Notes after the visit to a robot integrator. They build inspection, patrol and delivery bodies and want a bare six-wheel drive robot chassis to put under all of them, 60 a year.

It works outdoors in rain and frost down to -15 °C, at 2 m/s, with 300 kg on top and the load's centre 200 mm above the deck. It has to last an 8-hour shift at a mean draw of 450 W; their chargers and spare packs are 48 V. Short ramps reach 18 degrees, and it must climb them loaded and stand on them with the power off. At a crawl it must also get over 80 mm kerbs, square-on.

Gates limit it to 950 mm wide when driving straight, and their lift to 1550 mm long and 250 kg empty. The deck fittings may stand no higher than 660 mm. It must turn round inside a 1.8 m circle on paving that can't be scuffed, and move diagonally by at least 15 degrees to line up with the charging dock.

The dock exists. Its two sprung pads, one above the other, are each 25 mm high, with lower edges 185 and 220 mm above the ground; they stand 150 mm out from its front and press with 50 N each. They must meet the robot empty or loaded.

Near people it creeps at 0.3 m/s. Touching anything at either end must stop it before a hard part arrives, and it must then be able to back off.

Bodies differ in length and bolt down with M6 screws anywhere along the deck, without drilling. With a body on, staff must still be able to switch off the battery. A wheel should be changed on site with hand tools, from few spares.

They will pay about €32,000, so we need to build it for €20,000, with at most €12,000 of tooling in all. We are a sheet-metal and machining shop: one welder, one frame jig at a time, no gear cutting and no presses for moulding or stamping.

# The design

**What the loads ask**

I allow 225 kg for the robot, so 525 kg loaded, or 858 N a wheel. An 18 degree ramp then asks 525 × 9.81 × sin 18° = 1590 N. The uphill axle unloads, so I want the two lower axles to manage alone. On 317.5 mm tyres, 80 N m a wheel gives 504 N, and four wheels give 2016 N. At 120 rpm the same tyre runs at 2 m/s. For the structure I take the worst moment on a kerb, when one axle carries everything: 2575 N a wheel.

**Turning without scuffing**

Skid steering is cheapest. With axles 400 mm apart, though, the four end wheels resist with about 4 × 0.8 × 858 N × 0.4 m = 1100 N m, and all six motors at peak give 1130 N m at the half track of 374 mm. It would barely turn, and it would mark the paving. So the wheels steer. Turning on the spot needs atan(400/304) = 52.8 degrees at the ends, and I allow 55. Fixed middle wheels would save two drives but rule out diagonal travel, so they steer too, by 18 degrees. They can't do much more, because the side hatches hang lower than the tops of the middle tyres.

**Drive in the wheel, steering in the frame**

Inboard motors would need shafts whose joints bend 55 degrees while the suspension moves, plus gearboxes we can't cut. I put a gearless motor in each hub instead. With the air gap at 93 mm radius and a stack 36 mm long, 80 N m is 41 kPa of shear in the gap. Stator, magnets and an 80 N m spring-applied brake are bought. Rim and outer cover are one A356 sand casting, turned afterwards; a pattern costs far less than a die. The fixed axle is 42CrMo4, 25 mm across with an 11 mm bore for the leads. At the knuckle's face it sees 2575 N × 53 mm / 1476 mm³ = 92 MPa; quenched and tempered it yields at about 750, so even a threefold peak at the sharp shoulder there is carried.

A steering gearbox on the kingpin would be simple, but its case is 44 mm in radius and the wheel starts 36 mm from the kingpin axis. Above the tyre it would stand in the room for the electronics. So a bought 200 W servo with a 30:1 worm sits inside the frame and turns the wheel through a 70 mm crank, a tie rod and an equal steering arm. With the wheel free to roll, a loaded tyre 68 mm wide resists by roughly 0.8 × 858 N × 17 mm = 12 N m. The drive is rated at 30; motor and worm give 1.9 × 30 × 0.7 = 40, and the box is rated at 45.

Blows are the harder case. The tyre's middle runs 70 mm outside the kingpin, so five wheels pushing against one blocked wheel put 5 × 504 N × 0.07 m = 176 N m into the steering. Six gearboxes for that would cost too much money and mass. I put a slip clutch on each output, set to 80 to 90 N m: two nested disc springs clamp the crank between friction linings. A kerb met square-on at a crawl, with four wheels pushing two, gives 71 N m and doesn't slip it. After a slip, an encoder on the kingpin still knows the wheel's angle and the servo steers it back. A wheel knocked right round ends with its steering arm against the upright.

**Keeping six wheels on the ground**

Three rigid axles would rock on any hump, so each wheel has two milled 6061 wishbones and a coil-over damper, with 22 mm of travel up and 50 down. The spring's 203 N/mm becomes 46 N/mm at the wheel, and 300 kg lowers the body by 2940 / 6 / 46 = 11 mm. The charging contacts are 9 mm high, so 9 + 11 leaves 2.5 mm of the dock's 25 mm pads free above and below. At 14 mm they would fill the pads exactly, and on a robot sunk 12 mm further the upper one would bridge the 10 mm between the pads and short the dock. The contacts' centres are 203 and 238 mm up when empty. They stand 121 mm behind the bumper's nose, within the pads' 150 mm reach.

The frame is welded mainly from sawn 25 mm square S355 tube, with a 2 mm wall. The rails over the dampers have 3 mm. With one axle loaded, a damper pushes with 2575 × 116 / 55.4 = 5.4 kN on a 313 mm span, at the middle axle right in its middle. Counted with free ends, that is about 265 MPa against a yield of 355; a 2 mm wall would see about 345. The welded ends bring both down.

**Dry electrics under someone else's body**

The shell has open slots, so I don't try to seal it. Drives and power parts sit in two folded tubs that seal against the deck. Battery, computer and radio are sealed units in the middle, and the controller board has its own hood. Isolator, charging socket, reset button and brake-release key lie behind a door in the right side, and the battery plug behind the right hatch, so a body on the deck hides none of them. Two T-slot rails take M6 nuts along 980 mm, except at each rail's own six screws.

At 60 a year, the shell and tubs are laser-cut and bent 5052, which needs no tools of its own. Shapes that don't fold, such as the deck's corner caps and rail ends, are printed in PA12.

Each end carries a hollow EPDM bar with a ribbon switch in its nose. From 0.3 m/s at 3 m/s² the robot needs 15 mm, plus 18 mm for 60 ms of reaction. The bar folds by 44 mm. Each switch blocks travel toward its own end only.

**Building and servicing it**

The frame is welded, its pivots reamed and its coating applied. Servos with their clutches go in next, then wishbones, dampers and uprights, then belly plate, charging block and bumpers. The wired tubs, battery and shelf are lowered in from above. Side shells, wheels, end panels, shoulders, deck and rails close it. Each 9 mm hub cable leaves the axle downward, hangs in a free loop and plugs in under a tub's floor, so a wheel comes off with one plug and one axle nut. All six wheels are alike, except that the middle ones need about 50 mm more cable; the middle steering arms differ too, by their stop horns.

**Check against the brief**

- Payload 300 kg: to be tested; on the sums above, the axles and the rails over the dampers carry the worst load once; fatigue at the damper ears' welds is to be worked out first.
- Speed: 2.0 m/s by calculation, just what is asked; the motors' supplier must confirm 120 rpm, loaded and on a low pack.
- Shift: 48 V × 75 Ah / 450 W = 8.0 h. Met on paper with no reserve, so missed in frost, where a pack gives less; to be tested there. It needs a larger pack, sized for -15 °C, which adds mass; the bay under the shelf is full, so room for it must be found too. Whether the buyer's 48 V chargers and spare packs fit its plugs and bay is asked below.
- Ramp: met for force, 1590 N of 2016, and the brakes hold the same torque. If the four lower wheels do all the work, that is 63 N m each against 32 rated, so heat on repeated ramps is to be worked out and tested. The brake is compact for 80 N m, and its supplier must confirm it. Standing, it can't tip: even with all mass at the load's height, the centre shifts 785 × tan 18° = 255 mm of 400. A full stop downhill is to be worked out.
- Kerb: to be tested. Loaded, the pivot brackets clear level ground by only about 82 mm, only 11 mm of upward travel is left, and the cable loops hang nearly as low. On the bump stops 72 mm is left, so the way over the edge must be drawn, and brackets and loops raised if they touch.
- Width: met, 836 of 950 mm driving straight. Turning on the spot, the tyres stand out to about 980, so it mustn't spin in a gate. The driving computer must be programmed to refuse that turn, or stop it, while a side sonar reads under 300 mm; in front of those sonars the bumper corners swing 246 mm out from the side. What stands between them is missed: they sit near the ends and look straight out, so each side needs more of them in between. Their limit must be longer, up to 500 mm, because at mid-length the corners swing 806 - 358 = 448 mm out. Recess and hatch take up the middle 388 mm there, so their places, and leads that let the hatch come off, have to be worked out; their coverage is to be tested.
- Length 1400 of 1550 mm and height 596 of 660 mm: met.
- Mass: open. The groups add up to about 225 kg: wheels 72, frame 38, battery 26, steering drives 22, shell and deck 21, the rest 46. The larger pack and the soft fronts come on top, and the lift's 250 kg leaves 25 for them together. To be weighed.
- Turning circle: met, 1.61 of 1.8 m over the bumper corners. Whether the tyres mark the paving while they swing to their angles is to be tested.
- Diagonal travel: met, 18 degrees for the 15 asked; full sideways travel is given up.
- Dock: met on level ground, empty and with a centred load, with 2.5 mm to spare above and below, by the springs alone. Tyre squash and wear eat into that, so it is to be measured and the spring collars set to suit. With 300 kg set 40 mm forward, the contacts sink by another 2940 × 40 / (4 × 46 × 400²) × 570 = 2.3 mm; a load further off centre moves them partly off their pads, but can't make one bridge the 10 mm between them.
- Touch stop: missed for things that are lower than 280 mm or overhang above 320 mm (both 11 mm less when loaded), and in the outer 31 mm on each side, past the ends of the switch, or more when the wheels are turned. Where the bar is touched, 33 of 44 mm by calculation; to be tested. Each end needs a soft, switched front from toe height to the deck and across the tyres. Its lower edge would meet kerbs and ramps before the tyres do, so it must lift for them, with nobody near; how the front passes gates and the dock, and leaves sonars and lamps free, has to be worked out.
- Rain and frost: to be tested.
- M6 fixing: met except at the rails' own screws and their last 18 mm. Battery switch: met.
- Wheel change: one plug and one nut by layout; to be timed. The plug's screw collar sits 4 mm from a main rail; if a hand can't turn it there, the socket must move.
- Cost: not costed. Folded sheet, sand casting, printed corners and small gearboxes behind clutches serve it. The €20,000, the €12,000 of tooling and one welder's hours for 60 a year are to be worked out before release.

The clutch passes about twice the gearbox's running rating for a moment, which its supplier must confirm. Lining friction drifts, so the slip torque needs a yearly check. The clutches are open to spray: if wet linings slip below 71 N m, they need covers.

To the buyer: the soft fronts, added side sonars and larger pack aren't yet in the model that follows, and we can't release it without all three. Can your bodies' bolts keep clear of the rails' own screws and ends? Which plugs and sizes do your 48 V chargers and spare packs have?

design.py (build123d, millimetres) builds the pieces and their assembly, and ends with product, the parts list, where each made piece names the folder of its shop programs. Its other words: bodies: what moves as one, the first standing still; joins: how the copies of a body hold; joints: a tree, each at 0 in the pose drawn; after: joints that move first; holds_by: the pair that keeps a setting, or hand, or load; stops: copies that meet at the end of a range; loops: pins that close a linkage; couples: gears, screws, belts and cables; rolls: how it runs on the floor; springs: their two ends; cables: drawn only; order: each copy with the way it comes from, and how far; show: about six seconds of the product at work; along: threaded on before the wire is fixed; carries: the load of its use; yearly: how many are made in a year; spec: the ratings, loads, sizes and flows of such a product; drives: what moves each axis; tools: tool points with their payload; unit: two parts of one bought reducer or screw. Part 1 of 5:

FILE: design.py
"""Six-wheel drive, six-wheel steer robot chassis. The front, with the charging block, is at -x; the left side is at -y."""
import math

from build123d import *


# Stock sheet and plate
THIN, SKIN, THICK, PLATE, BAR = 1.52, 1.9, 3.04, 4.76, 7.94
CLEAR = {3: 3.4, 4: 4.5, 5: 5.5, 6: 6.6, 8: 9, 10: 10.2}  # clearance holes by screw size
CLINCH_HOLE = {3: 4.2, 4: 5.4, 5: 6.4}
RIVET_HOLE, RIVET_SINK = {4: 6, 5: 7}, 0.5  # countersunk rivet nuts in the frame's tubes
PRESS, SLIP = 0.025, 0.01  # bearing rings: tight in aluminium, and sliding on a ground shaft

# Skeleton
TYRE_D, TYRE_W = 317.5, 68
AXLE_Z, AXLE_PITCH, KINGPIN_Y = TYRE_D / 2, 400, 304
PIVOT_Y, LOWER_PIVOT_Z, PIVOT_RISE = 145, 106, 121
ARM_L, ARM_SLOPE = 116, 7
BUMP, DROOP, LOCK_ANGLE = 11, 25, 55  # degrees: 22 mm up, 50 mm down, and the steering to each side
MIDDLE_LOCK = 18  # the hatches hang lower than the tops of the middle tyres, which pass them this far even on the bump stops
DAMPER_Y, DAMPER_L = 200, 143
SERVO_Y, LEVER_L = 80, 70  # crank and steering arm are of one length

# Frame, of 25 x 25 x 2 tube
TUBE, TUBE_WALL, TUBE_R = 25, 2, 3
MAIN_WALL = 3
STATION_PITCH = 338  # four cross frames
STATIONS = [STATION_PITCH * k for k in (-1.5, -0.5, 0.5, 1.5)]
FRAME_X = STATIONS[-1] + TUBE / 2
BRACKET_DROP, BRACKET_W = 24, 90
LOW_Z = LOWER_PIVOT_Z + BRACKET_DROP  # undersides of the three lower levels
MID_Z = LOW_Z + PIVOT_RISE
MAIN_Z = 290
FLOOR_Z = MAIN_Z + TUBE
MAIN_HALF = 217  # the steered tyres pass the cross tubes' ends
SILL, SILL_Z = 16, 320
BELLY_HALF, BELLY_SCREW_Y = 128, 100
FLOOR_SCREW_X = 132  # from the middle of each bay
SERVO_PLATE_W, SERVO_SPIGOT, SERVO_PCD = 120, 60, 75  # seat of a size 040 worm gearbox
NOSE_X, NOSE_Z, NOSE_HALF, NOSE_FOOT_HALF, NOSE_EAR_Z, NOSE_TOP = 548, 185, 213, 178, 310, 318

# Bumpers and charging block
BUMPER_X, BUMPER_Z, BUMPER_H, BUMPER_L = 611, 300, 40, 794
BUMPER_ARM_Y, BUMPER_BOLT_X, PLUG_L, ARM_FLANGE = 170, 590, 40, 10
BAR_X, BAR_REACH, BAR_NOSE, BAR_WALL, CAP_T = BUMPER_X + TUBE, 64, 11, 3, 3
STRIP_X, STRIP_T, STRIP_H, STRIP_L, LEAD_HOLE = 55, 4, 10, BUMPER_L - 20, 6  # the ribbon switch lies in the nose of the hollow rubber bar
CLAMP_T, CLAMP_H, BAR_BACK, BAR_GAP, BAR_SCREWS = 6, 25, 2.4, 2, (-300, 0, 300)  # a flat bar squeezes the rubber's back to this gap
BLOCK_W, BLOCK_H, BLOCK_T, BLOCK_R, BLOCK_Z, BLOCK_SCREW_Y, BLOCK_SCREW_Z = 122, 80, 14, 8, 229, 49, 25
CONTACT_L, CONTACT_H, CONTACT_RISE, CONTACT_Z, CONTACT_SCREW_Y = 76, 9, 17, (203, 238), 14  # laden they sink 11, and stay 2.5 inside the edges of dock pads 25 high; they are too low to bridge the 10 between the pads
CONTACT_THREAD, SLEEVE_D, SLEEVE_HOLE, CONTACT_WASHER_T = 11, 8, 8.2, 1.2  # brass sleeves take the screws' force past the plastic

# Shell; its cut edges are broken 0.3 before coating, and drawn square
END_X, SIDE_Y, TOP_Z = 622, 358, 577.5  # outer faces
END_IN, SIDE_IN, TOP_IN = END_X - SKIN, SIDE_Y - SKIN, TOP_Z - SKIN
TOP_Y, TOP_TUBE_Z = SIDE_IN - TUBE / 2, TOP_IN - TUBE / 2
SEAM_Y, SEAM, CORNER_R = 274, 0.8, 28
BROW, CHIN_Z, CHIN = 44, 414, 79  # the 45 degree slopes above and below the end face
CHIN_IN_Z = CHIN_Z + SKIN * math.tan(math.radians(22.5))
SILL_X = END_IN - CHIN
TAB_Y, TAB_W, CHIN_TAB_Y, CHIN_TAB_AT, CHIN_TAB = 168, 24, 203, 27, 16
END_SCREW_X, END_SCREW_Y = 513, (-160, 0, 160)
BELT_Z, ARCH_Y, LINER_Y = 382, 316, 270  # inner faces of the wheel arch
LINER_TAB, LINER_HEEL = 38, 13
RECESS_X, RECESS_Y, RECESS_FOOT_X = 194, 296, 160
RECESS_IN = RECESS_Y - SKIN
FIN_X, FIN_Z, FIN_TIP_X, ARCH_X, ARCH_Z = 333, 256, 156, 117, 297
FIN_KNEE_Z = BELT_Z - (SIDE_IN - RECESS_IN)
SIDE_TOP_Z, SIDE_TOP_X, SIDE_SCREW_X = 570, 535, (250, 370, 480)
SHOULDER_Y, SHOULDER_X, BEVEL, SKIRT_Z, NOTCH_X, NOTCH_Z = 380, 576, 23, 517, 207, 533
CAP_R, CAP_WALL, CAP_LAP, CAP_STUD_X, CAP_STUD_Y = 35, 2.5, 26, 562, (294, 334)
LAMP_Z, LAMP_H, LAMP_X, LAMP_Y, LAMP_BOSS_X, LAMP_BOSS_H = 475, 32, 478, 286, (490, 590), 10
VENT_Y, VENT_L, VENT_H, VENT_Z = 308, 30, 4, (433, 447, 502)
SONAR_Z, SONAR_X, SONAR_Y, SONAR_D, SONAR_PITCH, SONAR_SCREWS = 437.5, 534, 202, 16, 34, 102
HATCH_Z, HATCH_W, HATCH_H, HATCH_RIM, HATCH_OPEN = 414, 290, 200, 13, 274
HATCH_SCREWS = [(0, -HATCH_H / 2 - 7), (0, HATCH_H / 2 + 7), *[(a * (HATCH_W / 2 + 7), b * 80) for a in (-1, 1) for b in (-1, 1)]]
DOOR_X, DOOR_Z, DOOR_W, DOOR_H, DOOR_GAP, LOCK_X, LOCK_D = 316, 466, 140, 86, 1, 276, 22
HINGE_D, HINGE_L = 7, 70
DECK_X, DECK_Y, GASKET_GAP = 508, 356, 2.5
GASKET_T, SPACER_D = 3.5, 14  # the spacers leave the foam squeezed by 29%
DECK_Z = TOP_Z + GASKET_GAP
RAIL_W, RAIL_H, RAIL_X, RAIL_END, RAIL_SCREW_X = 36, 11, DECK_X, 42, (-450, -270, -90, 90, 270, 450)
RAIL_SLOT, RAIL_ROOM, RAIL_FLOOR, RAIL_LIP = 8.2, 16, 3, 2.2  # T-slot for M6 slot 8 turn-in nuts
TONGUE_PLAY = 0.5  # of the printed and painted rail ends in the T-slot; the glue fills it
STOP_X, AERIAL_X, AERIAL_Y = 592, 556, 215

# Wishbones, damper and upright; the upright's sizes count from the kingpin axis at axle height
ARM_T, ARM_HALF, FORK_IN, FORK_OUT, PIN_D, BUSH_D, BUSH_L = 22, 39, 16.2, 30, 10, 12, 12
ARM_DY, ARM_DZ = ARM_L * math.cos(math.radians(ARM_SLOPE)), ARM_L * math.sin(math.radians(ARM_SLOPE))
DAMPER_AT = (DAMPER_Y - PIVOT_Y) / math.cos(math.radians(ARM_SLOPE))
DAMPER_Z = LOWER_PIVOT_Z + DAMPER_AT * math.sin(math.radians(ARM_SLOPE))
EYE_W, EYE_GAP, EYE_BOLT_D = 20, 20.5, 8.2
BOSS_GAP = EYE_W + 0.1  # the bolt draws the lower wishbone's bosses onto the eye, and its fork closes 2.6 times as far
EYE_D, EYE_RING_W, EYE_BUSH_D, EYE_NECK_R = 19, 14, 12, 6.5  # the eye passes the collar's thread
# The main spring gives 203 N/mm, or 46 at the wheel: the robot stands as drawn when empty, and 11 lower with 300 kg.
SPRING_D, SPRING_WIRE, SPRING_COILS, SPRING_L, SPRING_FREE = 46, 8, 3.75, 69, 71.2
# A soft helper spring under it keeps both seated while the wheel hangs; from 150 N on, the slider between them stands on the collar
HELPER_D, HELPER_WIRE, HELPER_COILS, HELPER_L, HELPER_FREE = 44, 3, 2.5, 20, 52
COLLAR_Z, SLIDER_T, SLIDER_D, SLIDER_BORE, SLIDER_LIFT = 29, 3, 36, 28.2, 23
SPRING_Z = COLLAR_Z + HELPER_L + SLIDER_T
LUG_Y, LUG_Z, LUG_R, SPINE_W = PIVOT_Y + ARM_DY - KINGPIN_Y, LOWER_PIVOT_Z + ARM_DZ - AXLE_Z, 12, 30
SPINE_IN, SPINE_OUT = -55, -74
BARREL_R, BARREL_Z, BARREL_TOP, BARREL_BORE = 29, 33, 94, 47
TAPER_W, TAPER_Z, CLIP_T, CLIP_GROOVE = 15, (40, 69), 1.75, 49.5  # 32005 bearings and DIN 472 rings
BLOCK_D, BLOCK_FLAT, BLOCK_FOOT, BLOCK_TOP, LEVER_SCREW_X, LEVER_SINK_D = 60, 17, -21, 23, 23.5, 13.5
STEERING_ARM_W, STEERING_TAIL, TAIL_W = 24, 52, 31  # the tail meets the upright before the tie rod would
MIDDLE_STOP, HORN_REACH, HORN_TIP, HORN_FOOT, HORN_FOOT_W = MIDDLE_LOCK + 3, 61, 6, 15, 33  # a middle wheel that is knocked round stops short of the hatch
SHAFT_D, COLLAR_D, NUT_THREAD, NUT_H, KEY_W, KEY_H, KEY_DEPTH = 25, 32, 20, 9.6, 8, 7, 4  # GUK lock nuts and DIN 6885 keys
NUT_REACH = 12  # the thread passes the nut's locking ring
BALL_D, BALL_RISE, SOCKET_L, ROD_D, ROD_IN = 19, 12, 43, 12, 15  # ISO 12240-4 rod ends, series K
ARM_DOWEL, ARM_DOWELS, DOWEL_L, DOWEL_IN = 5, [(20, 11.5), (-20, -11.5)], 14, 7  # ISO 2338 pins clock the steering arm and carry its torque
DOWEL_PLAY, DOWEL_SLOT = 0.02, 1  # the second pin stands in a slot that points at the first: it takes torque, and leaves their distance free
GEAR_HALF, WORM_Y, WORM_RATIO, WORM_MODULE, WORM_WHEEL_W = 31.5, -40, 30, 2, 20
GEAR_HUB_HALF, GEAR_BORE, GEAR_KEY, GEAR_KEY_DEPTH = GEAR_HALF + 3, 18, (50, 6, 6), 3.5  # hollow shaft of a size 040 worm gearbox, and its DIN 6885 key
GEAR_CLIP_Z, GEAR_CLIP_T, GEAR_CLIP_W, GEAR_CLIP_GROOVE = GEAR_HUB_HALF + 0.2, 1.2, 1.3, 17  # DIN 471 ring
# Slip clutch: disc springs clamp the crank between two linings, so that a blow at the tyre turns it on its shaft and spares the worm wheel
CLUTCH_D, CLUTCH_FLANGE_T, LINING_T, CRANK_T, PRESSURE_T = 48, 5.5, 3, 7.7, 4.5  # the tie rod passes this diameter on the steering stop
CRANK_W, SHANK_BEVEL, SHANK_BEVEL_X, SHANK_BEVEL_L = 22, 3, 45, 16  # two chamfers pass the rod end's shank when a wheel is on its steering stop and its bump stop
CRANK_BUSH_D, CRANK_BUSH_L, CLUTCH_SQUARE, CLUTCH_PLAY, CLUTCH_WEAR = 28, 12, 21, 0.25, 1
DISC_SPRING_D, DISC_SPRING_BORE, DISC_SPRING_T, DISC_SPRING_FREE, DISC_SPRING_L, DISC_SPRINGS = 50, 25.4, 2, 3.4, 2.8, 2  # DIN 2093 B 50, nested; free and fitted height
GEAR_Z = MID_Z + TUBE - GEAR_HALF
CRANK_DROP = GEAR_HUB_HALF + CLUTCH_FLANGE_T + LINING_T + CRANK_T  # from the gearbox's middle to the undersides of crank, pressure plate and springs
PRESSURE_DROP = CRANK_DROP + LINING_T + PRESSURE_T
DISC_SPRING_DROP = PRESSURE_DROP + DISC_SPRING_L + (DISC_SPRINGS - 1) * DISC_SPRING_T
CRANK_Z = GEAR_Z - CRANK_DROP
# The tie rod lies flatter than the wishbones: the full load turns a wheel by 0.5 degrees, and the kingpin's encoder lets the servo take that out.
INNER_BALL_Z, OUTER_BALL_Z = CRANK_Z - BALL_RISE, AXLE_Z + BLOCK_TOP + BAR + BALL_RISE
ROD_SPAN = math.hypot(KINGPIN_Y - SERVO_Y, OUTER_BALL_Z - INNER_BALL_Z)
ROD_SLOPE = math.degrees(math.atan2(OUTER_BALL_Z - INNER_BALL_Z, KINGPIN_Y - SERVO_Y))

# Hub wheel; its z runs outward from the kingpin axis
TYRE_Z, TYRE_EDGE, RIM_R, LIP_R = 36, 8, 120, 116
GROOVE_Z, HUB_R, HUB_EDGE_Z, DOME_R, FACE_R, FACE_Z, HUB_WALL = 92, 105, 106, 88, 69, 114, 6
COVER_Z, COVER_T, COVER_PCD, COVER_SCREWS, DRIVE_HEX, DRIVE_D = TYRE_Z, 6, 219, 6, 60, 68
SEAT_Z = COVER_Z + COVER_T
BEARING_D, BEARING_W, BEARING_Z, BOSS_R = 52, 15, (43, 92), 33  # 6205 bearings
RING_R, RING_IN, RING_TOP, MAGNET_T, AIR_GAP = 100, 96, 87, 3, 0.6
STACK_Z, STACK_L, STACK_IN, SLOTS, POLES = 51, 36, 65, 36, 40
STACK_PRESS, STACK_KEY, STACK_KEY_Z, STACK_KEY_DEPTH = 0.08, (20, 4, 4), 64, 2.5  # the key takes the torque when frost eases the fit
WEB_Z, WEB_T, CARRIER_WALL, CARRIER_HUB_R, BRAKE_PCD, WINDOW_X, WINDOW_D = 72, 5, 4, 22, 94, 34, 22
CARRIER_TOP, CARRIER_PRESS = 90, 0.05  # shrunk on at 150 C, the carrier holds 110 N m by friction, before its two keys bear
AXLE_CLIP_Z, COVER_CLIP_T, COVER_CLIP_GROOVE, COVER_CLIP_W = CARRIER_TOP + 0.1, 2, 55, 2.15  # DIN 471 and DIN 472 rings
AXLE_START, AXLE_END, AXLE_BORE, WIRE_SLOT, WIRE_SLOT_W = -BLOCK_FLAT - NUT_REACH, 110, 11, (45, 68), 10
CABLE_HOLE_Z, CABLE_HOLE_D, HUB_CABLE_D = 26.5, 13, 9  # the cable leaves the collar downward, between knuckle and wheel
KNUCKLE_KEY_L, CARRIER_KEY_L, CARRIER_KEY_Z = 25, CARRIER_TOP - WEB_Z, (CARRIER_TOP + WEB_Z) / 2
HUB_BOARD_X, HUB_BOARD_Z, HUB_BOARD_SCREW_Y, HUB_PLUG_Y, DISC_R, DISC_LINES = -47, 102, 24, -14, 56, 64

# Bays, battery and electrics
TUB_X, TUB_END_X, TUB_FLOOR_Y, TUB_WALL_Y, TUB_TOP = 186, 490, 220, 328, 575
TUB_FLOOR_Z = FLOOR_Z + THIN
BATTERY_W, BATTERY_L, BATTERY_H, BATTERY_SKID, BATTERY_SCREW = 264, 500, 166, 4, (110, 262)
TRAY_HALF, TRAY_L, TRAY_H = 146, 550, 22
SHELF_Z, SHELF_L, SHELF_SCREW_Y = 504, 560, 250
SHELF_GAP = 2  # play to the welded frame on each side, taken up by washers
SHELF_X = STATIONS[2] - TUBE / 2 - SHELF_GAP
BOARD_T, BOARD_HOLE, BOARD_L, BOARD_W, BOARD_AT, BOARD_POST, LAMP_PLUG_X = 1.6, 3.2, 140, 100, (0, -180), 8, 12
BOARD_HOLES = [(a * (BOARD_L / 2 - 5), b * (BOARD_W / 2 - 5)) for a in (-1, 0, 1) for b in (-1, 0, 1) if a or b]
HOOD_L, HOOD_W, HOOD_H, HOOD_WALL, HOOD_TOP, HOOD_FLANGE, HOOD_SCREW = BOARD_L + 6, BOARD_W + 6, 28, 2.5, 2, 5, (85, 40)
PLUG_X, PLUG_PITCH, HOOD_WINDOW = BOARD_L / 2 - 17, 14, (26, 72)  # finished plugs pass the hood's two windows
LEAD_GROMMET_D, GROMMET_D, WIDE_GROMMET_D = 8, 20, 35
# The grommets seal each cable in a way of its own: its place and diameter. Spare ways keep their pegs, which aren't drawn
FLOOR_WAYS, WALL_WAYS = [(5, 0, 4), (-2, -3.7, 6), (-2, 3.7, 6)], [(0, -4, 4), (-3.5, 3, 4), (3.5, 3, 4)]
WIDE_WAYS, TOP_WAYS = [(-7, 2, 9), (7, 2, 9), (-3, -8, 4), (3, -8, 4)], [(x, y, 5) for x, y in ((-7, -4), (-7, 4), (0, -8), (0, 0), (0, 8), (7, -4), (7, 4))]
HUB_HOLE, SERVO_HOLE, MIDDLE_HOLE_X, END_HOLE_X = (465, 172), (265, 110), 215, 468  # cable holes in the bay floors
WALL_HOLES, END_WALL_HOLES = [(-70, 492), (70, 492), (0, 528)], [(-110, 450), (110, 450)]  # and in their walls
DUCT_Z, DUCT_L, DUCT_SCREW_Y = 445, 360, 150
STRIP_LEAD_Y, NOSE_LEAD_Z = 80, 268
DOOR_UNITS = [(-x, z) for z in (487, 447) for x in (356, 312)]  # isolator, charging socket, brake release and reset button, behind the side door
# Units on the bay floors and the shelf: length, width, height, and the places of their copies
DRIVER, DRIVERS_AT = (150, 96, 32), [(-365, -160), (-365, 160), (365, -52), (365, 52), (365, -160), (365, 160)]
CONVERTER, CONVERTER_AT = (110, 70, 36), (-385, -60)
CONTACTOR, CONTACTORS_AT = (66, 48, 60), [(-410, 55), (-320, 10), (-250, -150)]  # drives, charging, brakes
SAFETY, SAFETY_AT = (70, 60, 70), (-250, 156)
FUSE, FUSE_AT = (80, 30, 28), (-320, 70)
BRANCH_FUSE, BRANCH_FUSES_AT = (60, 24, 24), [(-410, 3), (-297, -45)]
BUS, BUSES_AT = (36, 160, 30), [(-245, 0), (245, 0)]
COMPUTER, COMPUTER_AT = (150, 200, 48), (0, 10)
RADIO, RADIO_AT = (120, 100, 32), (0, 195)

LOW = (Align.CENTER, Align.CENTER, Align.MIN)
HIGH = (Align.CENTER, Align.CENTER, Align.MAX)
SIDE_VIEW = Plane(origin=(0, 0, 0), x_dir=(1, 0, 0), z_dir=(0, -1, 0))  # x across, z up
END_VIEW = Plane.YZ  # y across, z up


def section(plane, points, thickness, radius=None):
    """The cut through a folded sheet: the points lie on one face, and the metal lies to their left."""
    radius, corners = radius or thickness, [Vector(p) for p in points]
    ways = [(b - a).normalized() for a, b in zip(corners, corners[1:])]
    lefts = [Vector(-w.Y, w.X) for w in ways]
    mitres = [lefts[0], *((a + b) / (1 + a.dot(b)) for a, b in zip(lefts, lefts[1:])), lefts[-1]]
    others = [p + m * thickness for p, m in zip(corners, mitres)]
    turns_left = [a.cross(b).Z > 0 for a, b in zip(ways, ways[1:])]
    with BuildSketch(plane) as cut:
        with BuildLine():
            FilletPolyline(*corners, radius=[radius + thickness * left for left in turns_left])
            FilletPolyline(*others, radius=[radius + thickness * (not left) for left in turns_left])
            Line(corners[0], others[0])
            Line(corners[-1], others[-1])
        make_face()
    return cut.sketch


def folded_face(plane, points, radii, length):
    """One face of a folded sheet, to be trimmed and thickened, so that all its edges are square."""
    with BuildLine(plane) as line:
        FilletPolyline(*points, radius=radii)
    return Shell.extrude(line.wire(), plane.z_dir * length)


def beyond(origin, normal):
    """All that lies on one side of a plane."""
    return Solid.make_box(4000, 4000, 2000, Plane(origin=origin, z_dir=normal).shift_origin(Plane(origin=origin, z_dir=normal).from_local_coords((-2000, -2000, 0))))


def sheet_from(face, thickness, toward):
    """The sheet that stands on a trimmed face, on the side of that direction."""
    shell = Shell(face.faces())
    largest = shell.faces().sort_by(SortBy.AREA)[-1]
    return Solid.thicken(shell, thickness if largest.normal_at().dot(Vector(toward)) > 0 else -thickness)


def half_section(points):
    """Half the cut through a turned piece, as (radius, z), to be revolved about z."""
    with BuildSketch(SIDE_VIEW) as half:
        Polygon(*points, align=None)
    return half.sketch


def ring_points(diameter, count, start=0):
    return [(diameter / 2 * math.cos(a), diameter / 2 * math.sin(a)) for a in (math.radians(start + 360 * k / count) for k in range(count))]


def four(x, y):
    return [(a * x, b * y) for a in (-1, 1) for b in (-1, 1)]


def sonar_holes(plane, at):
    """Two ports and two screw holes."""
    with BuildSketch(plane) as holes:
        with Locations((at, SONAR_Z)):
            with GridLocations(SONAR_PITCH, 0, 2, 1):
                Circle(SONAR_D / 2 + 0.2)
            with GridLocations(SONAR_SCREWS, 0, 2, 1):
                Circle(CLEAR[3] / 2)
    return holes.sketch


# ---------------------------------------------------------------- shell

def end_panel(rear):
    sill_screw_z = SILL_Z + SILL / 2
    outline = [(END_X - CHIN, SILL_Z + 0.5), (END_X - CHIN, CHIN_Z - CHIN), (END_X, CHIN_Z), (END_X, TOP_Z - BROW), (END_X - BROW, TOP_Z), (STATIONS[-1] - TUBE / 2, TOP_Z)]
    chin = Plane(origin=(END_X, 0, CHIN_Z), x_dir=(0, 1, 0), z_dir=(1, 0, -1))
    foot = CHIN * math.sqrt(2) - 1
    with BuildPart() as panel:
        extrude(section(SIDE_VIEW, outline, SKIN), SEAM_Y - SEAM / 2, both=True)
        with BuildSketch(chin):  # two tabs stay below the chin
            with Locations((0, -foot)):
                Rectangle(2 * SEAM_Y, 40, align=(Align.CENTER, Align.MAX))
                with GridLocations(2 * TAB_Y, 0, 2, 1):
                    Rectangle(TAB_W, 40, align=(Align.CENTER, Align.MAX), mode=Mode.SUBTRACT)
            with Locations((-CHIN_TAB_Y, -CHIN_TAB_AT), (CHIN_TAB_Y, -CHIN_TAB_AT)):
                Rectangle(THICK + 0.2, CHIN_TAB * math.sqrt(2) + 0.2)
        extrude(amount=20, both=True, mode=Mode.SUBTRACT)
        with BuildSketch(END_VIEW.offset(END_X - CHIN)):
            with Locations((-TAB_Y, sill_screw_z), (TAB_Y, sill_screw_z)):
                Circle(CLEAR[4] / 2)
        extrude(amount=-SKIN, mode=Mode.SUBTRACT)
        for y in (-SONAR_Y, SONAR_Y):
            extrude(sonar_holes(END_VIEW.offset(END_X), y), -SKIN, dir=(1, 0, 0), mode=Mode.SUBTRACT)
        with Locations(*[(END_SCREW_X, y, TOP_Z) for y in END_SCREW_Y]):
            Hole(CLEAR[4] / 2, SKIN)
        if rear:
            with Locations(STOP_SEAT):
                Hole(22.3 / 2, SKIN)  # for a 22 mm stop button
            with Locations((AERIAL_X, -AERIAL_Y, TOP_Z), (AERIAL_X, AERIAL_Y, TOP_Z)):
                Hole(6.1, SKIN)
    return panel.part


STOP_SEAT = Pos(STOP_X, 0, TOP_Z - (STOP_X - END_X + BROW)) * Rot(0, 45, 0)


def make_front_panel():
    return end_panel(rear=False)


def make_rear_panel():
    return end_panel(rear=True)


def make_chin_tab():
    """Its corner stands out through a slot in the chin; x runs along the slope."""
    half = CHIN_TAB / math.sqrt(2)
    with BuildPart() as tab:
        with BuildSketch():
            Polygon((0, -half), (half, 0), (half, SKIN), (half + 6, SKIN), (half + 6, 12), (-half - 6, 12), (-half - 6, SKIN), (-half, SKIN), (-half, 0), align=None)
        extrude(amount=THICK / 2, both=True)
    return tab.part


def lamp_window(grow, short=0):
    """The band that runs round the corner, with round ends."""
    with BuildPart() as band:
        with BuildSketch(SIDE_VIEW.offset(-(SIDE_Y - CORNER_R))):
            with Locations((LAMP_X + 100 + short, LAMP_Z)):
                SlotOverall(200 + 2 * grow, LAMP_H + 2 * grow)
        extrude(amount=-40)
        with BuildSketch(END_VIEW.offset(END_X - CORNER_R)):
            with Locations((LAMP_Y + 50 + short, LAMP_Z)):
                SlotOverall(100 + 2 * grow, LAMP_H + 2 * grow)
        extrude(amount=40)
    return band.part


def quarter_panel(mirrored, door=False):
    """Wraps from the end seam round the corner, along the side and into the recess."""
    lean = math.atan2(RECESS_X - RECESS_FOOT_X, SIDE_Y - RECESS_Y)
    foot = (RECESS_FOOT_X + SKIN * math.cos(lean), RECESS_Y - SKIN * math.sin(lean))
    plan = [(END_IN, SEAM_Y + SEAM / 2), (END_IN, SIDE_IN), (foot[0] + (SIDE_IN - foot[1]) * math.tan(lean), SIDE_IN), foot]
    inside = folded_face(Plane.XY.offset(FLOOR_Z), plan, [CORNER_R - SKIN, SKIN], SIDE_TOP_Z - FLOOR_Z)
    inside = inside.cut(beyond((0, SIDE_IN, BELT_Z), (0, 1, -1))).cut(beyond((END_IN, 0, CHIN_IN_Z), (1, 0, -1)))
    outside = SIDE_VIEW.offset(-SIDE_Y)
    with BuildPart() as panel:
        add(sheet_from(inside, SKIN, (0, 1, 0)))
        with BuildSketch(outside):  # the top steps down under the corner cap and under the frame's top rail
            with Locations((SIDE_TOP_X, SKIRT_Z - SEAM)):
                Rectangle(100, 100, align=(Align.MIN, Align.MIN))
            with Locations((NOTCH_X + 3, TOP_IN - TUBE - 1)):
                Rectangle(100, 100, align=(Align.MAX, Align.MIN))
        extrude(amount=100, mode=Mode.SUBTRACT)
        add(lamp_window(0), mode=Mode.SUBTRACT)
        with BuildSketch(END_VIEW.offset(END_X)):
            with Locations(*[(VENT_Y, z) for z in VENT_Z]):
                SlotOverall(VENT_L, VENT_H)
        extrude(amount=-SKIN, mode=Mode.SUBTRACT)
        extrude(sonar_holes(outside, SONAR_X), SKIN, dir=(0, -1, 0), mode=Mode.SUBTRACT)
        with BuildSketch(outside):
            with Locations(*[(x, TOP_TUBE_Z) for x in SIDE_SCREW_X]):
                Circle(CLEAR[4] / 2)
            if door:
                with Locations((DOOR_X, DOOR_Z)):
                    RectangleRounded(DOOR_W + 2 * DOOR_GAP, DOOR_H + 2 * DOOR_GAP, 7)
        extrude(amount=SKIN, mode=Mode.SUBTRACT)
        if mirrored:
            mirror(about=Plane.YZ, mode=Mode.REPLACE)
    return panel.part


def make_quarter_panel():
    return quarter_panel(mirrored=False)


def make_mirrored_quarter_panel():
    return quarter_panel(mirrored=True)


def make_door_quarter_panel():
    return quarter_panel(mirrored=True, door=True)


def arch_liner(mirrored):
    line = [(SIDE_IN, BELT_Z), (ARCH_Y, BELT_Z), (LINER_Y, BELT_Z - (ARCH_Y - LINER_Y)), (LINER_Y, SILL_Z + 0.5)]
    inside = folded_face(END_VIEW.offset(200), line, [2 * SKIN, 2 * SKIN], 400)
    inside = inside.cut(beyond((END_IN, 0, CHIN_IN_Z), (1, 0, -1)) & beyond((SILL_X, 0, 0), (1, 0, 0))).cut(beyond((FIN_X - SKIN, 0, BELT_Z), (-1, 0, 1)))
    inside = inside.cut(beyond((FIN_X + 1.5, SIDE_IN, 0), (-1, 1, 0))).cut(beyond((SILL_X - 1, 0, 0), (1, 0, 0)) & beyond((0, SEAM_Y, 0), (0, -1, 0)))  # weld reliefs
    slope = Plane(origin=(0, LINER_Y, line[2][1]), x_dir=(-1, 0, 0), z_dir=(0, 1, -1))
    with BuildPart() as liner:
        add(sheet_from(inside, SKIN, (0, 1, -1)))
        with BuildSketch(slope):  # a tab stays at the end, for the sill
            with Locations((LINER_TAB - SILL_X, 2)):
                Rectangle(400, 40, align=(Align.MIN, Align.MAX))
        extrude(amount=20, both=True, mode=Mode.SUBTRACT)
        with BuildSketch(SIDE_VIEW.offset(-LINER_Y)):
            with Locations((SILL_X - SILL / 2, SILL_Z + SILL / 2)):
                Circle(CLEAR[4] / 2)
            with Locations((SILL_X - LINER_TAB, SILL_Z)):  # the tab's slanted heel
                RegularPolygon(LINER_HEEL, 4)
        extrude(amount=-SKIN, mode=Mode.SUBTRACT)
        if mirrored:
            mirror(about=Plane.YZ, mode=Mode.REPLACE)
    return liner.part


def make_arch_liner():
    return arch_liner(mirrored=False)


def make_mirrored_arch_liner():
    return arch_liner(mirrored=True)


def make_chin_gusset():
    """Closes the corner in the plane of the chin; x is the robot's y, and y runs down the slope."""
    slant, radius, edge = math.sqrt(2), CORNER_R - SKIN, SEAM_Y + SEAM / 2
    belt = (CHIN_IN_Z - BELT_Z) * slant
    with BuildPart() as gusset:
        with BuildSketch():
            Polygon((edge, 0), (SIDE_IN - radius, 0), (SIDE_IN, radius * slant), (SIDE_IN, belt), (ARCH_Y, belt), (edge, belt + (ARCH_Y - edge) * slant), align=None)
            with Locations((SIDE_IN - radius, radius * slant)):
                Ellipse(radius, radius * slant)
            with Locations((0, belt)):
                Rectangle(400, 100, align=(Align.MIN, Align.MIN), mode=Mode.SUBTRACT)
            Polygon((edge, belt), (ARCH_Y, belt), (edge, belt + (ARCH_Y - edge) * slant), align=None)
        extrude(amount=SKIN / 2, both=True)
    return gusset.part


def make_fin_gusset():
    """Closes the fin between two wheels; x is the robot's y, and y runs down the slope."""
    slant, knee = math.sqrt(2), ARCH_Y + SKIN * (math.sqrt(2) - 1)
    inner = LINER_Y + SKIN + 2
    outline = [(SIDE_IN - SKIN, SKIN), (knee + 1, SKIN), (inner, SKIN + knee + 1 - inner), (inner, BELT_Z - FIN_Z), (RECESS_IN, BELT_Z - FIN_Z), (RECESS_IN, BELT_Z - FIN_KNEE_Z)]
    with BuildPart() as gusset:
        with BuildSketch():
            Polygon(*[(y, drop * slant) for y, drop in outline], align=None)
        extrude(amount=SKIN / 2, both=True)
    return gusset.part


def make_centre_panel():
    """The back of the recess, with the hatch opening and the two fins."""
    line = [(RECESS_IN, FIN_Z), (RECESS_IN, FIN_KNEE_Z), (SIDE_IN, BELT_Z)]
    lean = Vector(SIDE_Y - RECESS_Y, RECESS_FOOT_X - RECESS_X, 0).normalized()
    ear_x = RECESS_FOOT_X + 2.5
    fin = folded_face(END_VIEW.offset(ear_x), line, [2 * SKIN], FIN_X - ear_x)
    fin = fin.cut(beyond((FIN_X, 0, BELT_Z), (1, 0, -1))).cut(beyond(Vector(RECESS_FOOT_X, RECESS_Y) + lean * SKIN, -lean))
    with BuildPart() as panel:
        add(sheet_from(fin, SKIN, (0, 1, -1)))
        mirror(about=Plane.YZ)
        with BuildSketch(SIDE_VIEW.offset(-RECESS_Y)):
            half = [(ARCH_X, ARCH_Z), (FIN_TIP_X, FIN_Z), (ear_x, FIN_Z), (ear_x, FIN_KNEE_Z - 4), (RECESS_FOOT_X, FIN_KNEE_Z - 4), (RECESS_FOOT_X, TOP_IN - TUBE - 1)]
            Polygon(*half, *[(-x, z) for x, z in reversed(half)], align=None)
            with Locations((0, HATCH_Z)):
                RectangleRounded(HATCH_OPEN, HATCH_H - 4, 5, mode=Mode.SUBTRACT)
                with Locations(*HATCH_SCREWS):
                    Circle(CLINCH_HOLE[4] / 2, mode=Mode.SUBTRACT)
        extrude(amount=SKIN)
    return panel.part


def make_hatch_plate():
    with BuildPart() as plate:
        with BuildSketch():
            RectangleRounded(HATCH_W + 2 * HATCH_RIM, HATCH_H + 2 * HATCH_RIM, 8)
            RectangleRounded(HATCH_W - 50, HATCH_H - 50, 8, mode=Mode.SUBTRACT)
            with Locations(*HATCH_SCREWS):
                Circle(CLEAR[4] / 2, mode=Mode.SUBTRACT)
        extrude(amount=SKIN)
    return plate.part


def make_hatch_face():
    with BuildPart() as face:
        with BuildSketch():
            RectangleRounded(HATCH_W, HATCH_H, 3)
        extrude(amount=THICK)
    return face.part


def make_door():
    with BuildPart() as door:
        with BuildSketch():
            RectangleRounded(DOOR_W, DOOR_H, 6)
            with Locations((LOCK_X - DOOR_X, 0)):
                Circle(LOCK_D / 2 + 0.2, mode=Mode.SUBTRACT)
        extrude(amount=SKIN)
    return door.part


def make_door_strike():
    """Behind the door's free edge: the door shuts on its face, and the lock's cam goes behind it"""
    with BuildPart() as strike:
        with BuildSketch():
            RectangleRounded(26, 50, 3)
        extrude(amount=THICK)
    return strike.part


def make_shoulder():
    outline = [(SHOULDER_Y, SKIRT_Z), (SHOULDER_Y, TOP_Z - BEVEL), (SHOULDER_Y - BEVEL, TOP_Z), (SEAM_Y + SEAM / 2, TOP_Z)]
    with BuildPart() as shoulder:
        extrude(section(END_VIEW, outline, SKIN), SHOULDER_X, both=True)
        with BuildSketch(SIDE_VIEW.offset(-SHOULDER_Y)):
            with Locations((0, NOTCH_Z)):
                RectangleRounded(2 * NOTCH_X, 40, 2, align=(Align.CENTER, Align.MAX))
        extrude(amount=SKIN, mode=Mode.SUBTRACT)
        with BuildSketch(Plane.XY.offset(TOP_IN)):  # leaves the bays' rims free to seal against the deck
            RectangleRounded(2 * STATIONS[-1] - TUBE, 2 * TOP_Y - TUBE, 4)
        extrude(amount=SKIN, mode=Mode.SUBTRACT)
        with Locations(*[(x, TOP_Y, TOP_Z) for x in RAIL_SCREW_X]):
            Hole(5.25, SKIN)  # round the rivet nuts' heads
        with Locations(*[(a * CAP_STUD_X, y, TOP_Z) for a in (-1, 1) for y in CAP_STUD_Y]):
            Hole(2, SKIN)  # for M4 clinch studs
    return shoulder.part


def cap_body(inset, start):
    """The corner of the deck, that far inside its outer faces."""
    x, y, z, ease = END_X - inset, SHOULDER_Y - inset, TOP_Z - inset, inset * (2 - math.sqrt(2))
    with BuildPart() as corner:
        with BuildSketch(Plane.XY.offset(SKIRT_Z)) as plan:
            Polygon((start, SEAM_Y + SEAM / 2), (x, SEAM_Y + SEAM / 2), (x, y), (start, y), align=None)
            fillet(plan.vertices().group_by(Axis.X)[-1].sort_by(Axis.Y)[-1], CAP_R - inset)
        extrude(amount=z - SKIRT_Z)
        split(bisect_by=Plane(origin=(x, 0, z - BROW + ease), z_dir=(1, 0, 1)), keep=Keep.BOTTOM)
        split(bisect_by=Plane(origin=(0, y, z - BEVEL + ease), z_dir=(0, 1, 1)), keep=Keep.BOTTOM)
    return corner.part


def corner_cap(mirrored):
    seam = SHOULDER_X + 0.4
    with BuildPart() as cap:
        add(cap_body(0, seam))
        add(cap_body(CAP_WALL, seam), mode=Mode.SUBTRACT)
        with BuildSketch(Plane.XY.offset(TOP_IN)):  # tongue under the shoulder
            Polygon((SHOULDER_X - CAP_LAP, SEAM_Y + 4), (seam + 4, SEAM_Y + 4), (seam + 4, SIDE_IN - 4), (SHOULDER_X - CAP_LAP, SIDE_IN - 4), align=None)
            with Locations(*[(CAP_STUD_X, y) for y in CAP_STUD_Y]):
                Circle(CLEAR[4] / 2, mode=Mode.SUBTRACT)
        extrude(amount=-4)
        with Locations((END_X, SHOULDER_Y - CAP_R, SKIRT_Z)):  # the short seam where the skirt's round ends
            Box(2 * SEAM, SEAM, TOP_Z - SKIRT_Z, align=LOW, mode=Mode.SUBTRACT)
        if mirrored:
            mirror(about=Plane.YZ, mode=Mode.REPLACE)
    return cap.part


def make_corner_cap():
    return corner_cap(mirrored=False)


def make_mirrored_corner_cap():
    return corner_cap(mirrored=True)


def lamp_lens(mirrored):
    def layer(outer, thickness):
        line = [(END_X + outer, LAMP_Y - 10), (END_X + outer, SIDE_Y + outer), (LAMP_X - 10, SIDE_Y + outer)]
        return extrude(section(Plane.XY.offset(LAMP_Z), line, thickness, CORNER_R + outer - thickness), LAMP_H, both=True)

    glass, flange = layer(0, SKIN + 0.1) & lamp_window(-0.3, SKIN), layer(-SKIN - 0.1, 2) & lamp_window(5)
    with BuildPart() as lens:
        add(glass)
        add(flange)
        with BuildSketch(SIDE_VIEW.offset(-SIDE_IN + 1)):  # bosses for the lamp board
            with Locations(*[(x, LAMP_Z) for x in LAMP_BOSS_X]):
                Circle(3.75)
        extrude(amount=LAMP_BOSS_H)
        with BuildSketch(SIDE_VIEW.offset(-SIDE_IN + 2)):
            with Locations(*[(x, LAMP_Z) for x in LAMP_BOSS_X]):
                Circle(1.15)
        extrude(amount=LAMP_BOSS_H, mode=Mode.SUBTRACT)
        if mirrored:
            mirror(about=Plane.YZ, mode=Mode.REPLACE)
    return lens.part


def make_lamp_lens():
    return lamp_lens(mirrored=False)


def make_mirrored_lamp_lens():
    return lamp_lens(mirrored=True)


RAIL_SCREWS = [(x, b * TOP_Y) for b in (-1, 1) for x in RAIL_SCREW_X]


def make_deck():
    with BuildPart() as deck:
        with BuildSketch():
            RectangleRounded(2 * DECK_X, 2 * DECK_Y, 4)
            with Locations(*RAIL_SCREWS):
                Circle(CLEAR[6] / 2, mode=Mode.SUBTRACT)
        extrude(amount=PLATE)
    return deck.part


def make_deck_gasket():
    """Runs round the deck's edge, on the shoulders and the end panels"""
    with BuildPart() as gasket:
        with BuildSketch():
            RectangleRounded(2 * DECK_X, 2 * DECK_Y, 4)
            RectangleRounded(2 * (STATIONS[-1] - TUBE / 2), 2 * (TOP_Y - TUBE / 2), 4, mode=Mode.SUBTRACT)
            with Locations(*RAIL_SCREWS):
                Circle(SPACER_D / 2 + 0.2, mode=Mode.SUBTRACT)
        extrude(amount=GASKET_T)
    return gasket.part


def rail_profile():
    with BuildSketch(END_VIEW) as profile:
        Rectangle(RAIL_W, RAIL_H, align=(Align.CENTER, Align.MIN))
        fillet(profile.vertices().group_by(Axis.Y)[-1], 6)
        with Locations((0, RAIL_FLOOR)):
            RectangleRounded(RAIL_ROOM, RAIL_H - RAIL_FLOOR - RAIL_LIP, 1, align=(Align.CENTER, Align.MIN), mode=Mode.SUBTRACT)
            Rectangle(RAIL_SLOT, RAIL_H, align=(Align.CENTER, Align.MIN), mode=Mode.SUBTRACT)
    return profile.sketch


def make_payload_rail():
    with BuildPart() as rail:
        extrude(rail_profile(), RAIL_X, both=True)
        with Locations(*[(x, 0, RAIL_H) for x in RAIL_SCREW_X]):
            CounterBoreHole(CLEAR[6] / 2, 5.5, RAIL_H - RAIL_FLOOR - 1)
    return rail.part


def make_rail_end():
    with BuildPart() as end:
        with BuildSketch():
            with Locations((RAIL_END - RAIL_W / 2, 0)):
                Circle(RAIL_W / 2)
            Rectangle(RAIL_END - RAIL_W / 2, RAIL_W, align=(Align.MIN, Align.CENTER))
        extrude(amount=RAIL_H)
        extrude(end.faces().sort_by(Axis.Z)[0], PLATE + GASKET_GAP - 0.3)
        fillet([e for e in end.edges().group_by(Axis.Z)[-1] if e.center().X > 1], 6)
        with BuildSketch(END_VIEW):  # tongue in the T-slot
            with Locations((0, RAIL_FLOOR + TONGUE_PLAY / 2)):
                RectangleRounded(RAIL_ROOM - TONGUE_PLAY, RAIL_H - RAIL_FLOOR - RAIL_LIP - TONGUE_PLAY, 1, align=(Align.CENTER, Align.MIN))
        extrude(amount=-18)
        chamfer(end.faces().sort_by(Axis.X)[0].edges(), 0.6)
    return end.part


# ---------------------------------------------------------------- bumpers and charging block

def bar_outline(inset):
    """The bumper's nose, which points to +x."""
    nose, half = BAR_REACH - BAR_NOSE, BUMPER_H / 2 - 0.5
    with BuildSketch(SIDE_VIEW) as outline:
        with BuildLine():
            Polyline((nose, BAR_NOSE - inset), (14, half - inset), (inset, half - inset), (inset, inset - half), (14, inset - half), (nose, inset - BAR_NOSE))
            ThreePointArc((nose, inset - BAR_NOSE), (BAR_REACH - inset, 0), (nose, BAR_NOSE - inset))
        make_face()
    return outline.sketch


def bar_profile():
    with BuildSketch(SIDE_VIEW) as profile:
        add(SIDE_VIEW.to_local_coords(bar_outline(0)))
        add(SIDE_VIEW.to_local_coords(bar_outline(BAR_WALL)), mode=Mode.SUBTRACT)
        with Locations((BAR_BACK, 0)):  # bed of the clamp
            Rectangle(BAR_WALL, CLAMP_H + 1, align=(Align.MIN, Align.CENTER), mode=Mode.SUBTRACT)
        with Locations((STRIP_X, 0)):  # web behind the switch
            Rectangle(BAR_WALL, 2 * BAR_NOSE - BAR_WALL, align=(Align.MAX, Align.CENTER))
        with Locations((STRIP_X + STRIP_T, 0)):  # and the rib that presses it
            Rectangle(BAR_WALL, BAR_WALL, align=(Align.MIN, Align.CENTER))
        fillet(profile.vertices().filter_by(lambda v: v.X > STRIP_X - 0.1), 0.6)
    return profile.sketch


def make_bumper_bar():
    """A safety edge: it trips where it is touched, and then folds by 44. From the 0.3 m/s that the sonars allow near an obstacle, the robot stops in 33."""
    with BuildPart() as bar:
        extrude(bar_profile(), BUMPER_L / 2, both=True)
        with Locations(*[Plane(origin=(0, y, 0), z_dir=(-1, 0, 0)) for y in BAR_SCREWS]):
            Hole(CLEAR[6] / 2, BAR_WALL)
        with Locations(Plane(origin=(0, STRIP_LEAD_Y, 0), z_dir=(-1, 0, 0))):
            Hole(LEAD_HOLE / 2, STRIP_X + 1)
    return bar.part


def make_bar_clamp():
    """Lies inside the rubber bar and holds it to the tube"""
    with BuildPart() as clamp:
        Box(CLAMP_T, STRIP_L, CLAMP_H)
        with Locations(*[Plane(origin=(0, y, 0), z_dir=(1, 0, 0)) for y in BAR_SCREWS]):
            Hole(2.5)
        with Locations(Plane(origin=(0, STRIP_LEAD_Y, 0), z_dir=(1, 0, 0))):
            Hole(LEAD_HOLE / 2)
    return clamp.part


def make_bar_cap():
    with BuildPart() as cap:
        extrude(bar_outline(0), CAP_T, dir=(0, 1, 0))
    return cap.part


def make_charging_block():
    with BuildPart() as block:
        with BuildSketch():
            RectangleRounded(BLOCK_W, BLOCK_H, BLOCK_R)
        extrude(amount=BLOCK_T)
        with Locations(Plane.XY.offset(BLOCK_T)):
            with Locations(*four(BLOCK_SCREW_Y, BLOCK_SCREW_Z)):
                CounterBoreHole(CLEAR[5] / 2, 5, 6)
            with Locations(*CONTACT_SCREWS):
                Hole(SLEEVE_HOLE / 2)
    return block.part


CONTACT_SCREWS = [(a * CONTACT_SCREW_Y, z - BLOCK_Z) for z in CONTACT_Z for a in (-1, 1)]


def contact_outline():
    with BuildSketch() as outline:
        with BuildLine():
            Polyline((-CONTACT_L / 2, 3), (-CONTACT_L / 2, 0), (CONTACT_L / 2, 0), (CONTACT_L / 2, 3))
            ThreePointArc((CONTACT_L / 2, 3), (0, CONTACT_RISE), (-CONTACT_L / 2, 3))
        make_face()
    return outline.sketch


def make_charging_contact():
    with BuildPart() as contact:
        extrude(contact_outline(), CONTACT_H / 2, both=True)
        with Locations(*[Plane(origin=(a * CONTACT_SCREW_Y, 0, 0), z_dir=(0, -1, 0)) for a in (-1, 1)]):
            Hole(2.5, CONTACT_THREAD)
    return contact.part


# ---------------------------------------------------------------- frame; the tubes lie along x

def wall_holes(height=TUBE, top=(), side=(), bottom=(), **_):
    """Each hole's mouth, the way out of it, and its diameter."""
    return [*[((x, y, height / 2), (0, 0, 1), d) for x, y, d in top], *[((x, y, -height / 2), (0, 0, -1), d) for x, y, d in bottom],
            *[((x, math.copysign(TUBE / 2, d), z), (0, math.copysign(1, d), 0), abs(d)) for x, z, d in side]]


def tube(length, height=TUBE, wall=TUBE_WALL, top=(), side=(), bottom=(), mitred=False):
    """top, side (+y, or -y where the diameter is negative) and bottom list the holes in that wall, as (x, across, diameter). A mitred tube has its full length on the +y side."""
    with BuildPart() as piece:
        with BuildSketch(END_VIEW):
            RectangleRounded(TUBE, height, TUBE_R - TUBE_WALL + wall)
            RectangleRounded(TUBE - 2 * wall, height - 2 * wall, TUBE_R - TUBE_WALL, mode=Mode.SUBTRACT)
        extrude(amount=length / 2, both=True)
        for way in (-1, 1) if mitred else ():
            split(bisect_by=Plane(origin=(way * length / 2, TUBE / 2, 0), z_dir=(way, -1, 0)), keep=Keep.BOTTOM)
        for origin, out, diameter in wall_holes(height, top, side, bottom):
            with Locations(Plane(origin=origin, z_dir=out)):
                if diameter in RIVET_HOLE.values():
                    CounterSinkHole(diameter / 2, diameter / 2 + RIVET_SINK, 2 * wall, 90)
                else:
                    Hole(diameter / 2, 2 * wall)
    return piece.part


VENT = [(0, 0, 3)]  # lets the air out while welding
BAY_L = STATION_PITCH - TUBE
BUMPER_ARM_L = BUMPER_X - FRAME_X - 5  # it ends short of the weld on the bumper plug

BUMPER_BOLT_AT = BUMPER_BOLT_X - FRAME_X - BUMPER_ARM_L / 2
# Each tube's length and holes; a side hole with a negative diameter is in the -y wall
TUBES = {
    "Low rail": dict(length=2 * FRAME_X, mitred=True),
    "Low end tube": dict(length=2 * PIVOT_Y + TUBE, mitred=True, bottom=[(a * BELLY_SCREW_Y, 0, RIVET_HOLE[5]) for a in (-1, 1)]),
    "Low cross tube": dict(length=2 * PIVOT_Y - TUBE, bottom=[(a * BELLY_SCREW_Y, 0, RIVET_HOLE[5]) for a in (-1, 1)]),
    "Post": dict(length=MAIN_Z - LOW_Z - TUBE, top=VENT),
    "Mid rail": dict(length=BAY_L, side=VENT),
    "Main rail": dict(length=BAY_L, wall=MAIN_WALL, top=[(a * FLOOR_SCREW_X, 0, RIVET_HOLE[5]) for a in (-1, 1)]),
    "Main cross tube": dict(length=2 * MAIN_HALF),
    "Upper post": dict(length=TOP_IN - TUBE - FLOOR_Z, top=VENT),
    "Inner top tube": dict(length=2 * TOP_Y - TUBE, side=[(a * SHELF_SCREW_Y, 0, RIVET_HOLE[5]) for a in (-1, 1)]),
    "End top tube": dict(length=2 * TOP_Y - TUBE, top=[(y, STATIONS[-1] - END_SCREW_X, RIVET_HOLE[4]) for y in END_SCREW_Y]),
    "Top rail": dict(length=2 * FRAME_X, top=[(x, 0, 9) for x in RAIL_SCREW_X], side=[(a * x, 0, RIVET_HOLE[4]) for a in (-1, 1) for x in SIDE_SCREW_X]),
    "Bumper arm": dict(length=BUMPER_ARM_L, height=BUMPER_H, side=[(BUMPER_BOLT_AT, 0, d) for d in (CLEAR[8], -CLEAR[8])]),
    "Bumper tube": dict(length=BUMPER_L, height=BUMPER_H, side=[*[(y, 0, d) for y in BAR_SCREWS for d in (11, -6.2)], *[(STRIP_LEAD_Y, 0, a * LEAD_GROMMET_D) for a in (-1, 1)]]),
}


def make_low_rail():
    return tube(**TUBES["Low rail"])


def make_low_end_tube():
    return tube(**TUBES["Low end tube"])


def make_low_cross_tube():
    return tube(**TUBES["Low cross tube"])


def make_post():
    return tube(**TUBES["Post"])


def make_mid_rail():
    return tube(**TUBES["Mid rail"])


def make_main_rail():
    return tube(**TUBES["Main rail"])


def make_main_cross_tube():
    return tube(**TUBES["Main cross tube"])


def make_upper_post():
    return tube(**TUBES["Upper post"])


def make_inner_top_tube():
    return tube(**TUBES["Inner top tube"])


def make_end_top_tube():
    return tube(**TUBES["End top tube"])


def make_top_rail():
    return tube(**TUBES["Top rail"])


def make_bumper_arm():
    return tube(**TUBES["Bumper arm"])


def make_bumper_tube():
    return tube(**TUBES["Bumper tube"])


PLUG_W, PLUG_H = 20, 35


def make_bumper_plug():
    """Slides into a bumper arm"""
    with BuildPart() as plug:
        Box(PLUG_L, PLUG_W, PLUG_H, align=(Align.MAX, Align.CENTER, Align.CENTER))
        fillet(plug.edges().filter_by(Axis.X), 1)
        with Locations(Plane(origin=(BUMPER_BOLT_X - BUMPER_X, PLUG_W / 2, 0), z_dir=(0, 1, 0))):
            Hole(CLEAR[8] / 2)
    return plug.part


def make_sill():
    with BuildPart() as sill:
        Box(SILL, 2 * LINER_Y, SILL)
        with Locations(*[Plane(origin=(SILL / 2, a * TAB_Y, 0), z_dir=(1, 0, 0)) for a in (-1, 1)]):
            Hole(2)
        with Locations(*[Plane(origin=(0, a * LINER_Y, 0), z_dir=(0, a, 0)) for a in (-1, 1)]):
            Hole(2, 11)
    return sill.part


def make_pivot_bracket():
    """Hangs under a rail; the pivot is its x axis."""
    outline = [(BRACKET_W / 2, -TUBE / 2), (BRACKET_W / 2, BRACKET_DROP), (-BRACKET_W / 2, BRACKET_DROP), (-BRACKET_W / 2, -TUBE / 2)]
    with BuildPart() as bracket:
        extrude(section(SIDE_VIEW, outline, PLATE, 7), TUBE / 2, both=True)
        with BuildSketch(END_VIEW):
            Rectangle(TUBE, TUBE / 2, align=(Align.CENTER, Align.MAX))
            Circle(TUBE / 2, mode=Mode.SUBTRACT)
            Circle(PIN_D / 2)
        extrude(amount=BRACKET_W / 2, both=True, mode=Mode.SUBTRACT)
    return bracket.part


def make_damper_ear():
    with BuildPart() as ear:
        with BuildSketch():
            Circle(TUBE / 2)
            Rectangle(TUBE, MAIN_Z - DAMPER_Z - DAMPER_L, align=(Align.CENTER, Align.MIN))
            Circle(4.2, mode=Mode.SUBTRACT)
        extrude(amount=PLATE / 2, both=True)
    return ear.part


def make_servo_plate():
    with BuildPart() as plate:
        with BuildSketch():
            RectangleRounded(SERVO_PLATE_W, 2 * PIVOT_Y, 5)
            with Locations((0, -SERVO_Y), (0, SERVO_Y)):
                Circle(SERVO_SPIGOT / 2 + 0.2, mode=Mode.SUBTRACT)
                with Locations(*ring_points(SERVO_PCD, 4, 45)):
                    Circle(CLEAR[6] / 2, mode=Mode.SUBTRACT)
            SlotOverall(80, 50, mode=Mode.SUBTRACT)
        extrude(amount=PLATE)
    return plate.part


def nose_plate(charging):
    """Its two ears reach out under the ends of the sill."""
    drop, shoulder_z = NOSE_X - FRAME_X - SKIN * math.sqrt(0.5), BUMPER_Z - BUMPER_H / 2
    with BuildPart() as plate:
        extrude(section(SIDE_VIEW, [(NOSE_X - drop, NOSE_Z - drop), (NOSE_X, NOSE_Z), (NOSE_X, NOSE_TOP)], SKIN), LINER_Y, both=True)
        with BuildSketch(END_VIEW.offset(NOSE_X)):
            for a in (-1, 1):
                Polygon((a * LINER_Y, NOSE_EAR_Z), (a * NOSE_HALF, shoulder_z), (a * NOSE_FOOT_HALF, NOSE_Z + 3), (a * (PIVOT_Y + TUBE / 2), NOSE_Z + 3),
                        (a * (PIVOT_Y + TUBE / 2), LOW_Z), (a * LINER_Y, LOW_Z), align=None)
            with Locations((-BUMPER_ARM_Y, shoulder_z), (BUMPER_ARM_Y, shoulder_z)):
                Rectangle(TUBE + 0.6, BUMPER_H, align=(Align.CENTER, Align.MIN))
            with Locations((STRIP_LEAD_Y, NOSE_LEAD_Z)):  # for the bumper's lead
                Circle(LEAD_GROMMET_D / 2)
            if charging:
                with Locations((0, BLOCK_Z)):
                    with Locations(*four(BLOCK_SCREW_Y, BLOCK_SCREW_Z)):
                        Circle(CLINCH_HOLE[5] / 2)
                with Locations((0, sum(CONTACT_Z) / 2)):  # round the contacts' terminal screws
                    RectangleRounded(56, 54, 6)
        extrude(amount=-40, mode=Mode.SUBTRACT)
    return plate.part


def make_arm_flange():
    """Lies on the nose plate, round the root of a bumper arm."""
    with BuildPart() as flange:
        with BuildSketch():
            with Locations((0, NOSE_TOP - BUMPER_Z)):
                RectangleRounded(TUBE + 2 * ARM_FLANGE, NOSE_TOP - BUMPER_Z + BUMPER_H / 2 + ARM_FLANGE, 3, align=(Align.CENTER, Align.MAX))
            Rectangle(TUBE + 0.6, BUMPER_H, mode=Mode.SUBTRACT)
        extrude(amount=THICK)
    return flange.part


def make_nose_plate():
    return nose_plate(charging=True)


def make_tail_plate():
    return nose_plate(charging=False)


BELLY_SCREWS = [(x, a * BELLY_SCREW_Y) for x in STATIONS for a in (-1, 1)]


def make_belly_plate():
    with BuildPart() as plate:
        with BuildSketch():
            RectangleRounded(2 * FRAME_X, 2 * BELLY_HALF, 8)
            with Locations(*BELLY_SCREWS):
                Circle(CLEAR[5] / 2, mode=Mode.SUBTRACT)
        extrude(amount=SKIN)
    return plate.part


# ---------------------------------------------------------------- bays

TUB_KNEE_Z = FLOOR_Z + TUB_WALL_Y - TUB_FLOOR_Y
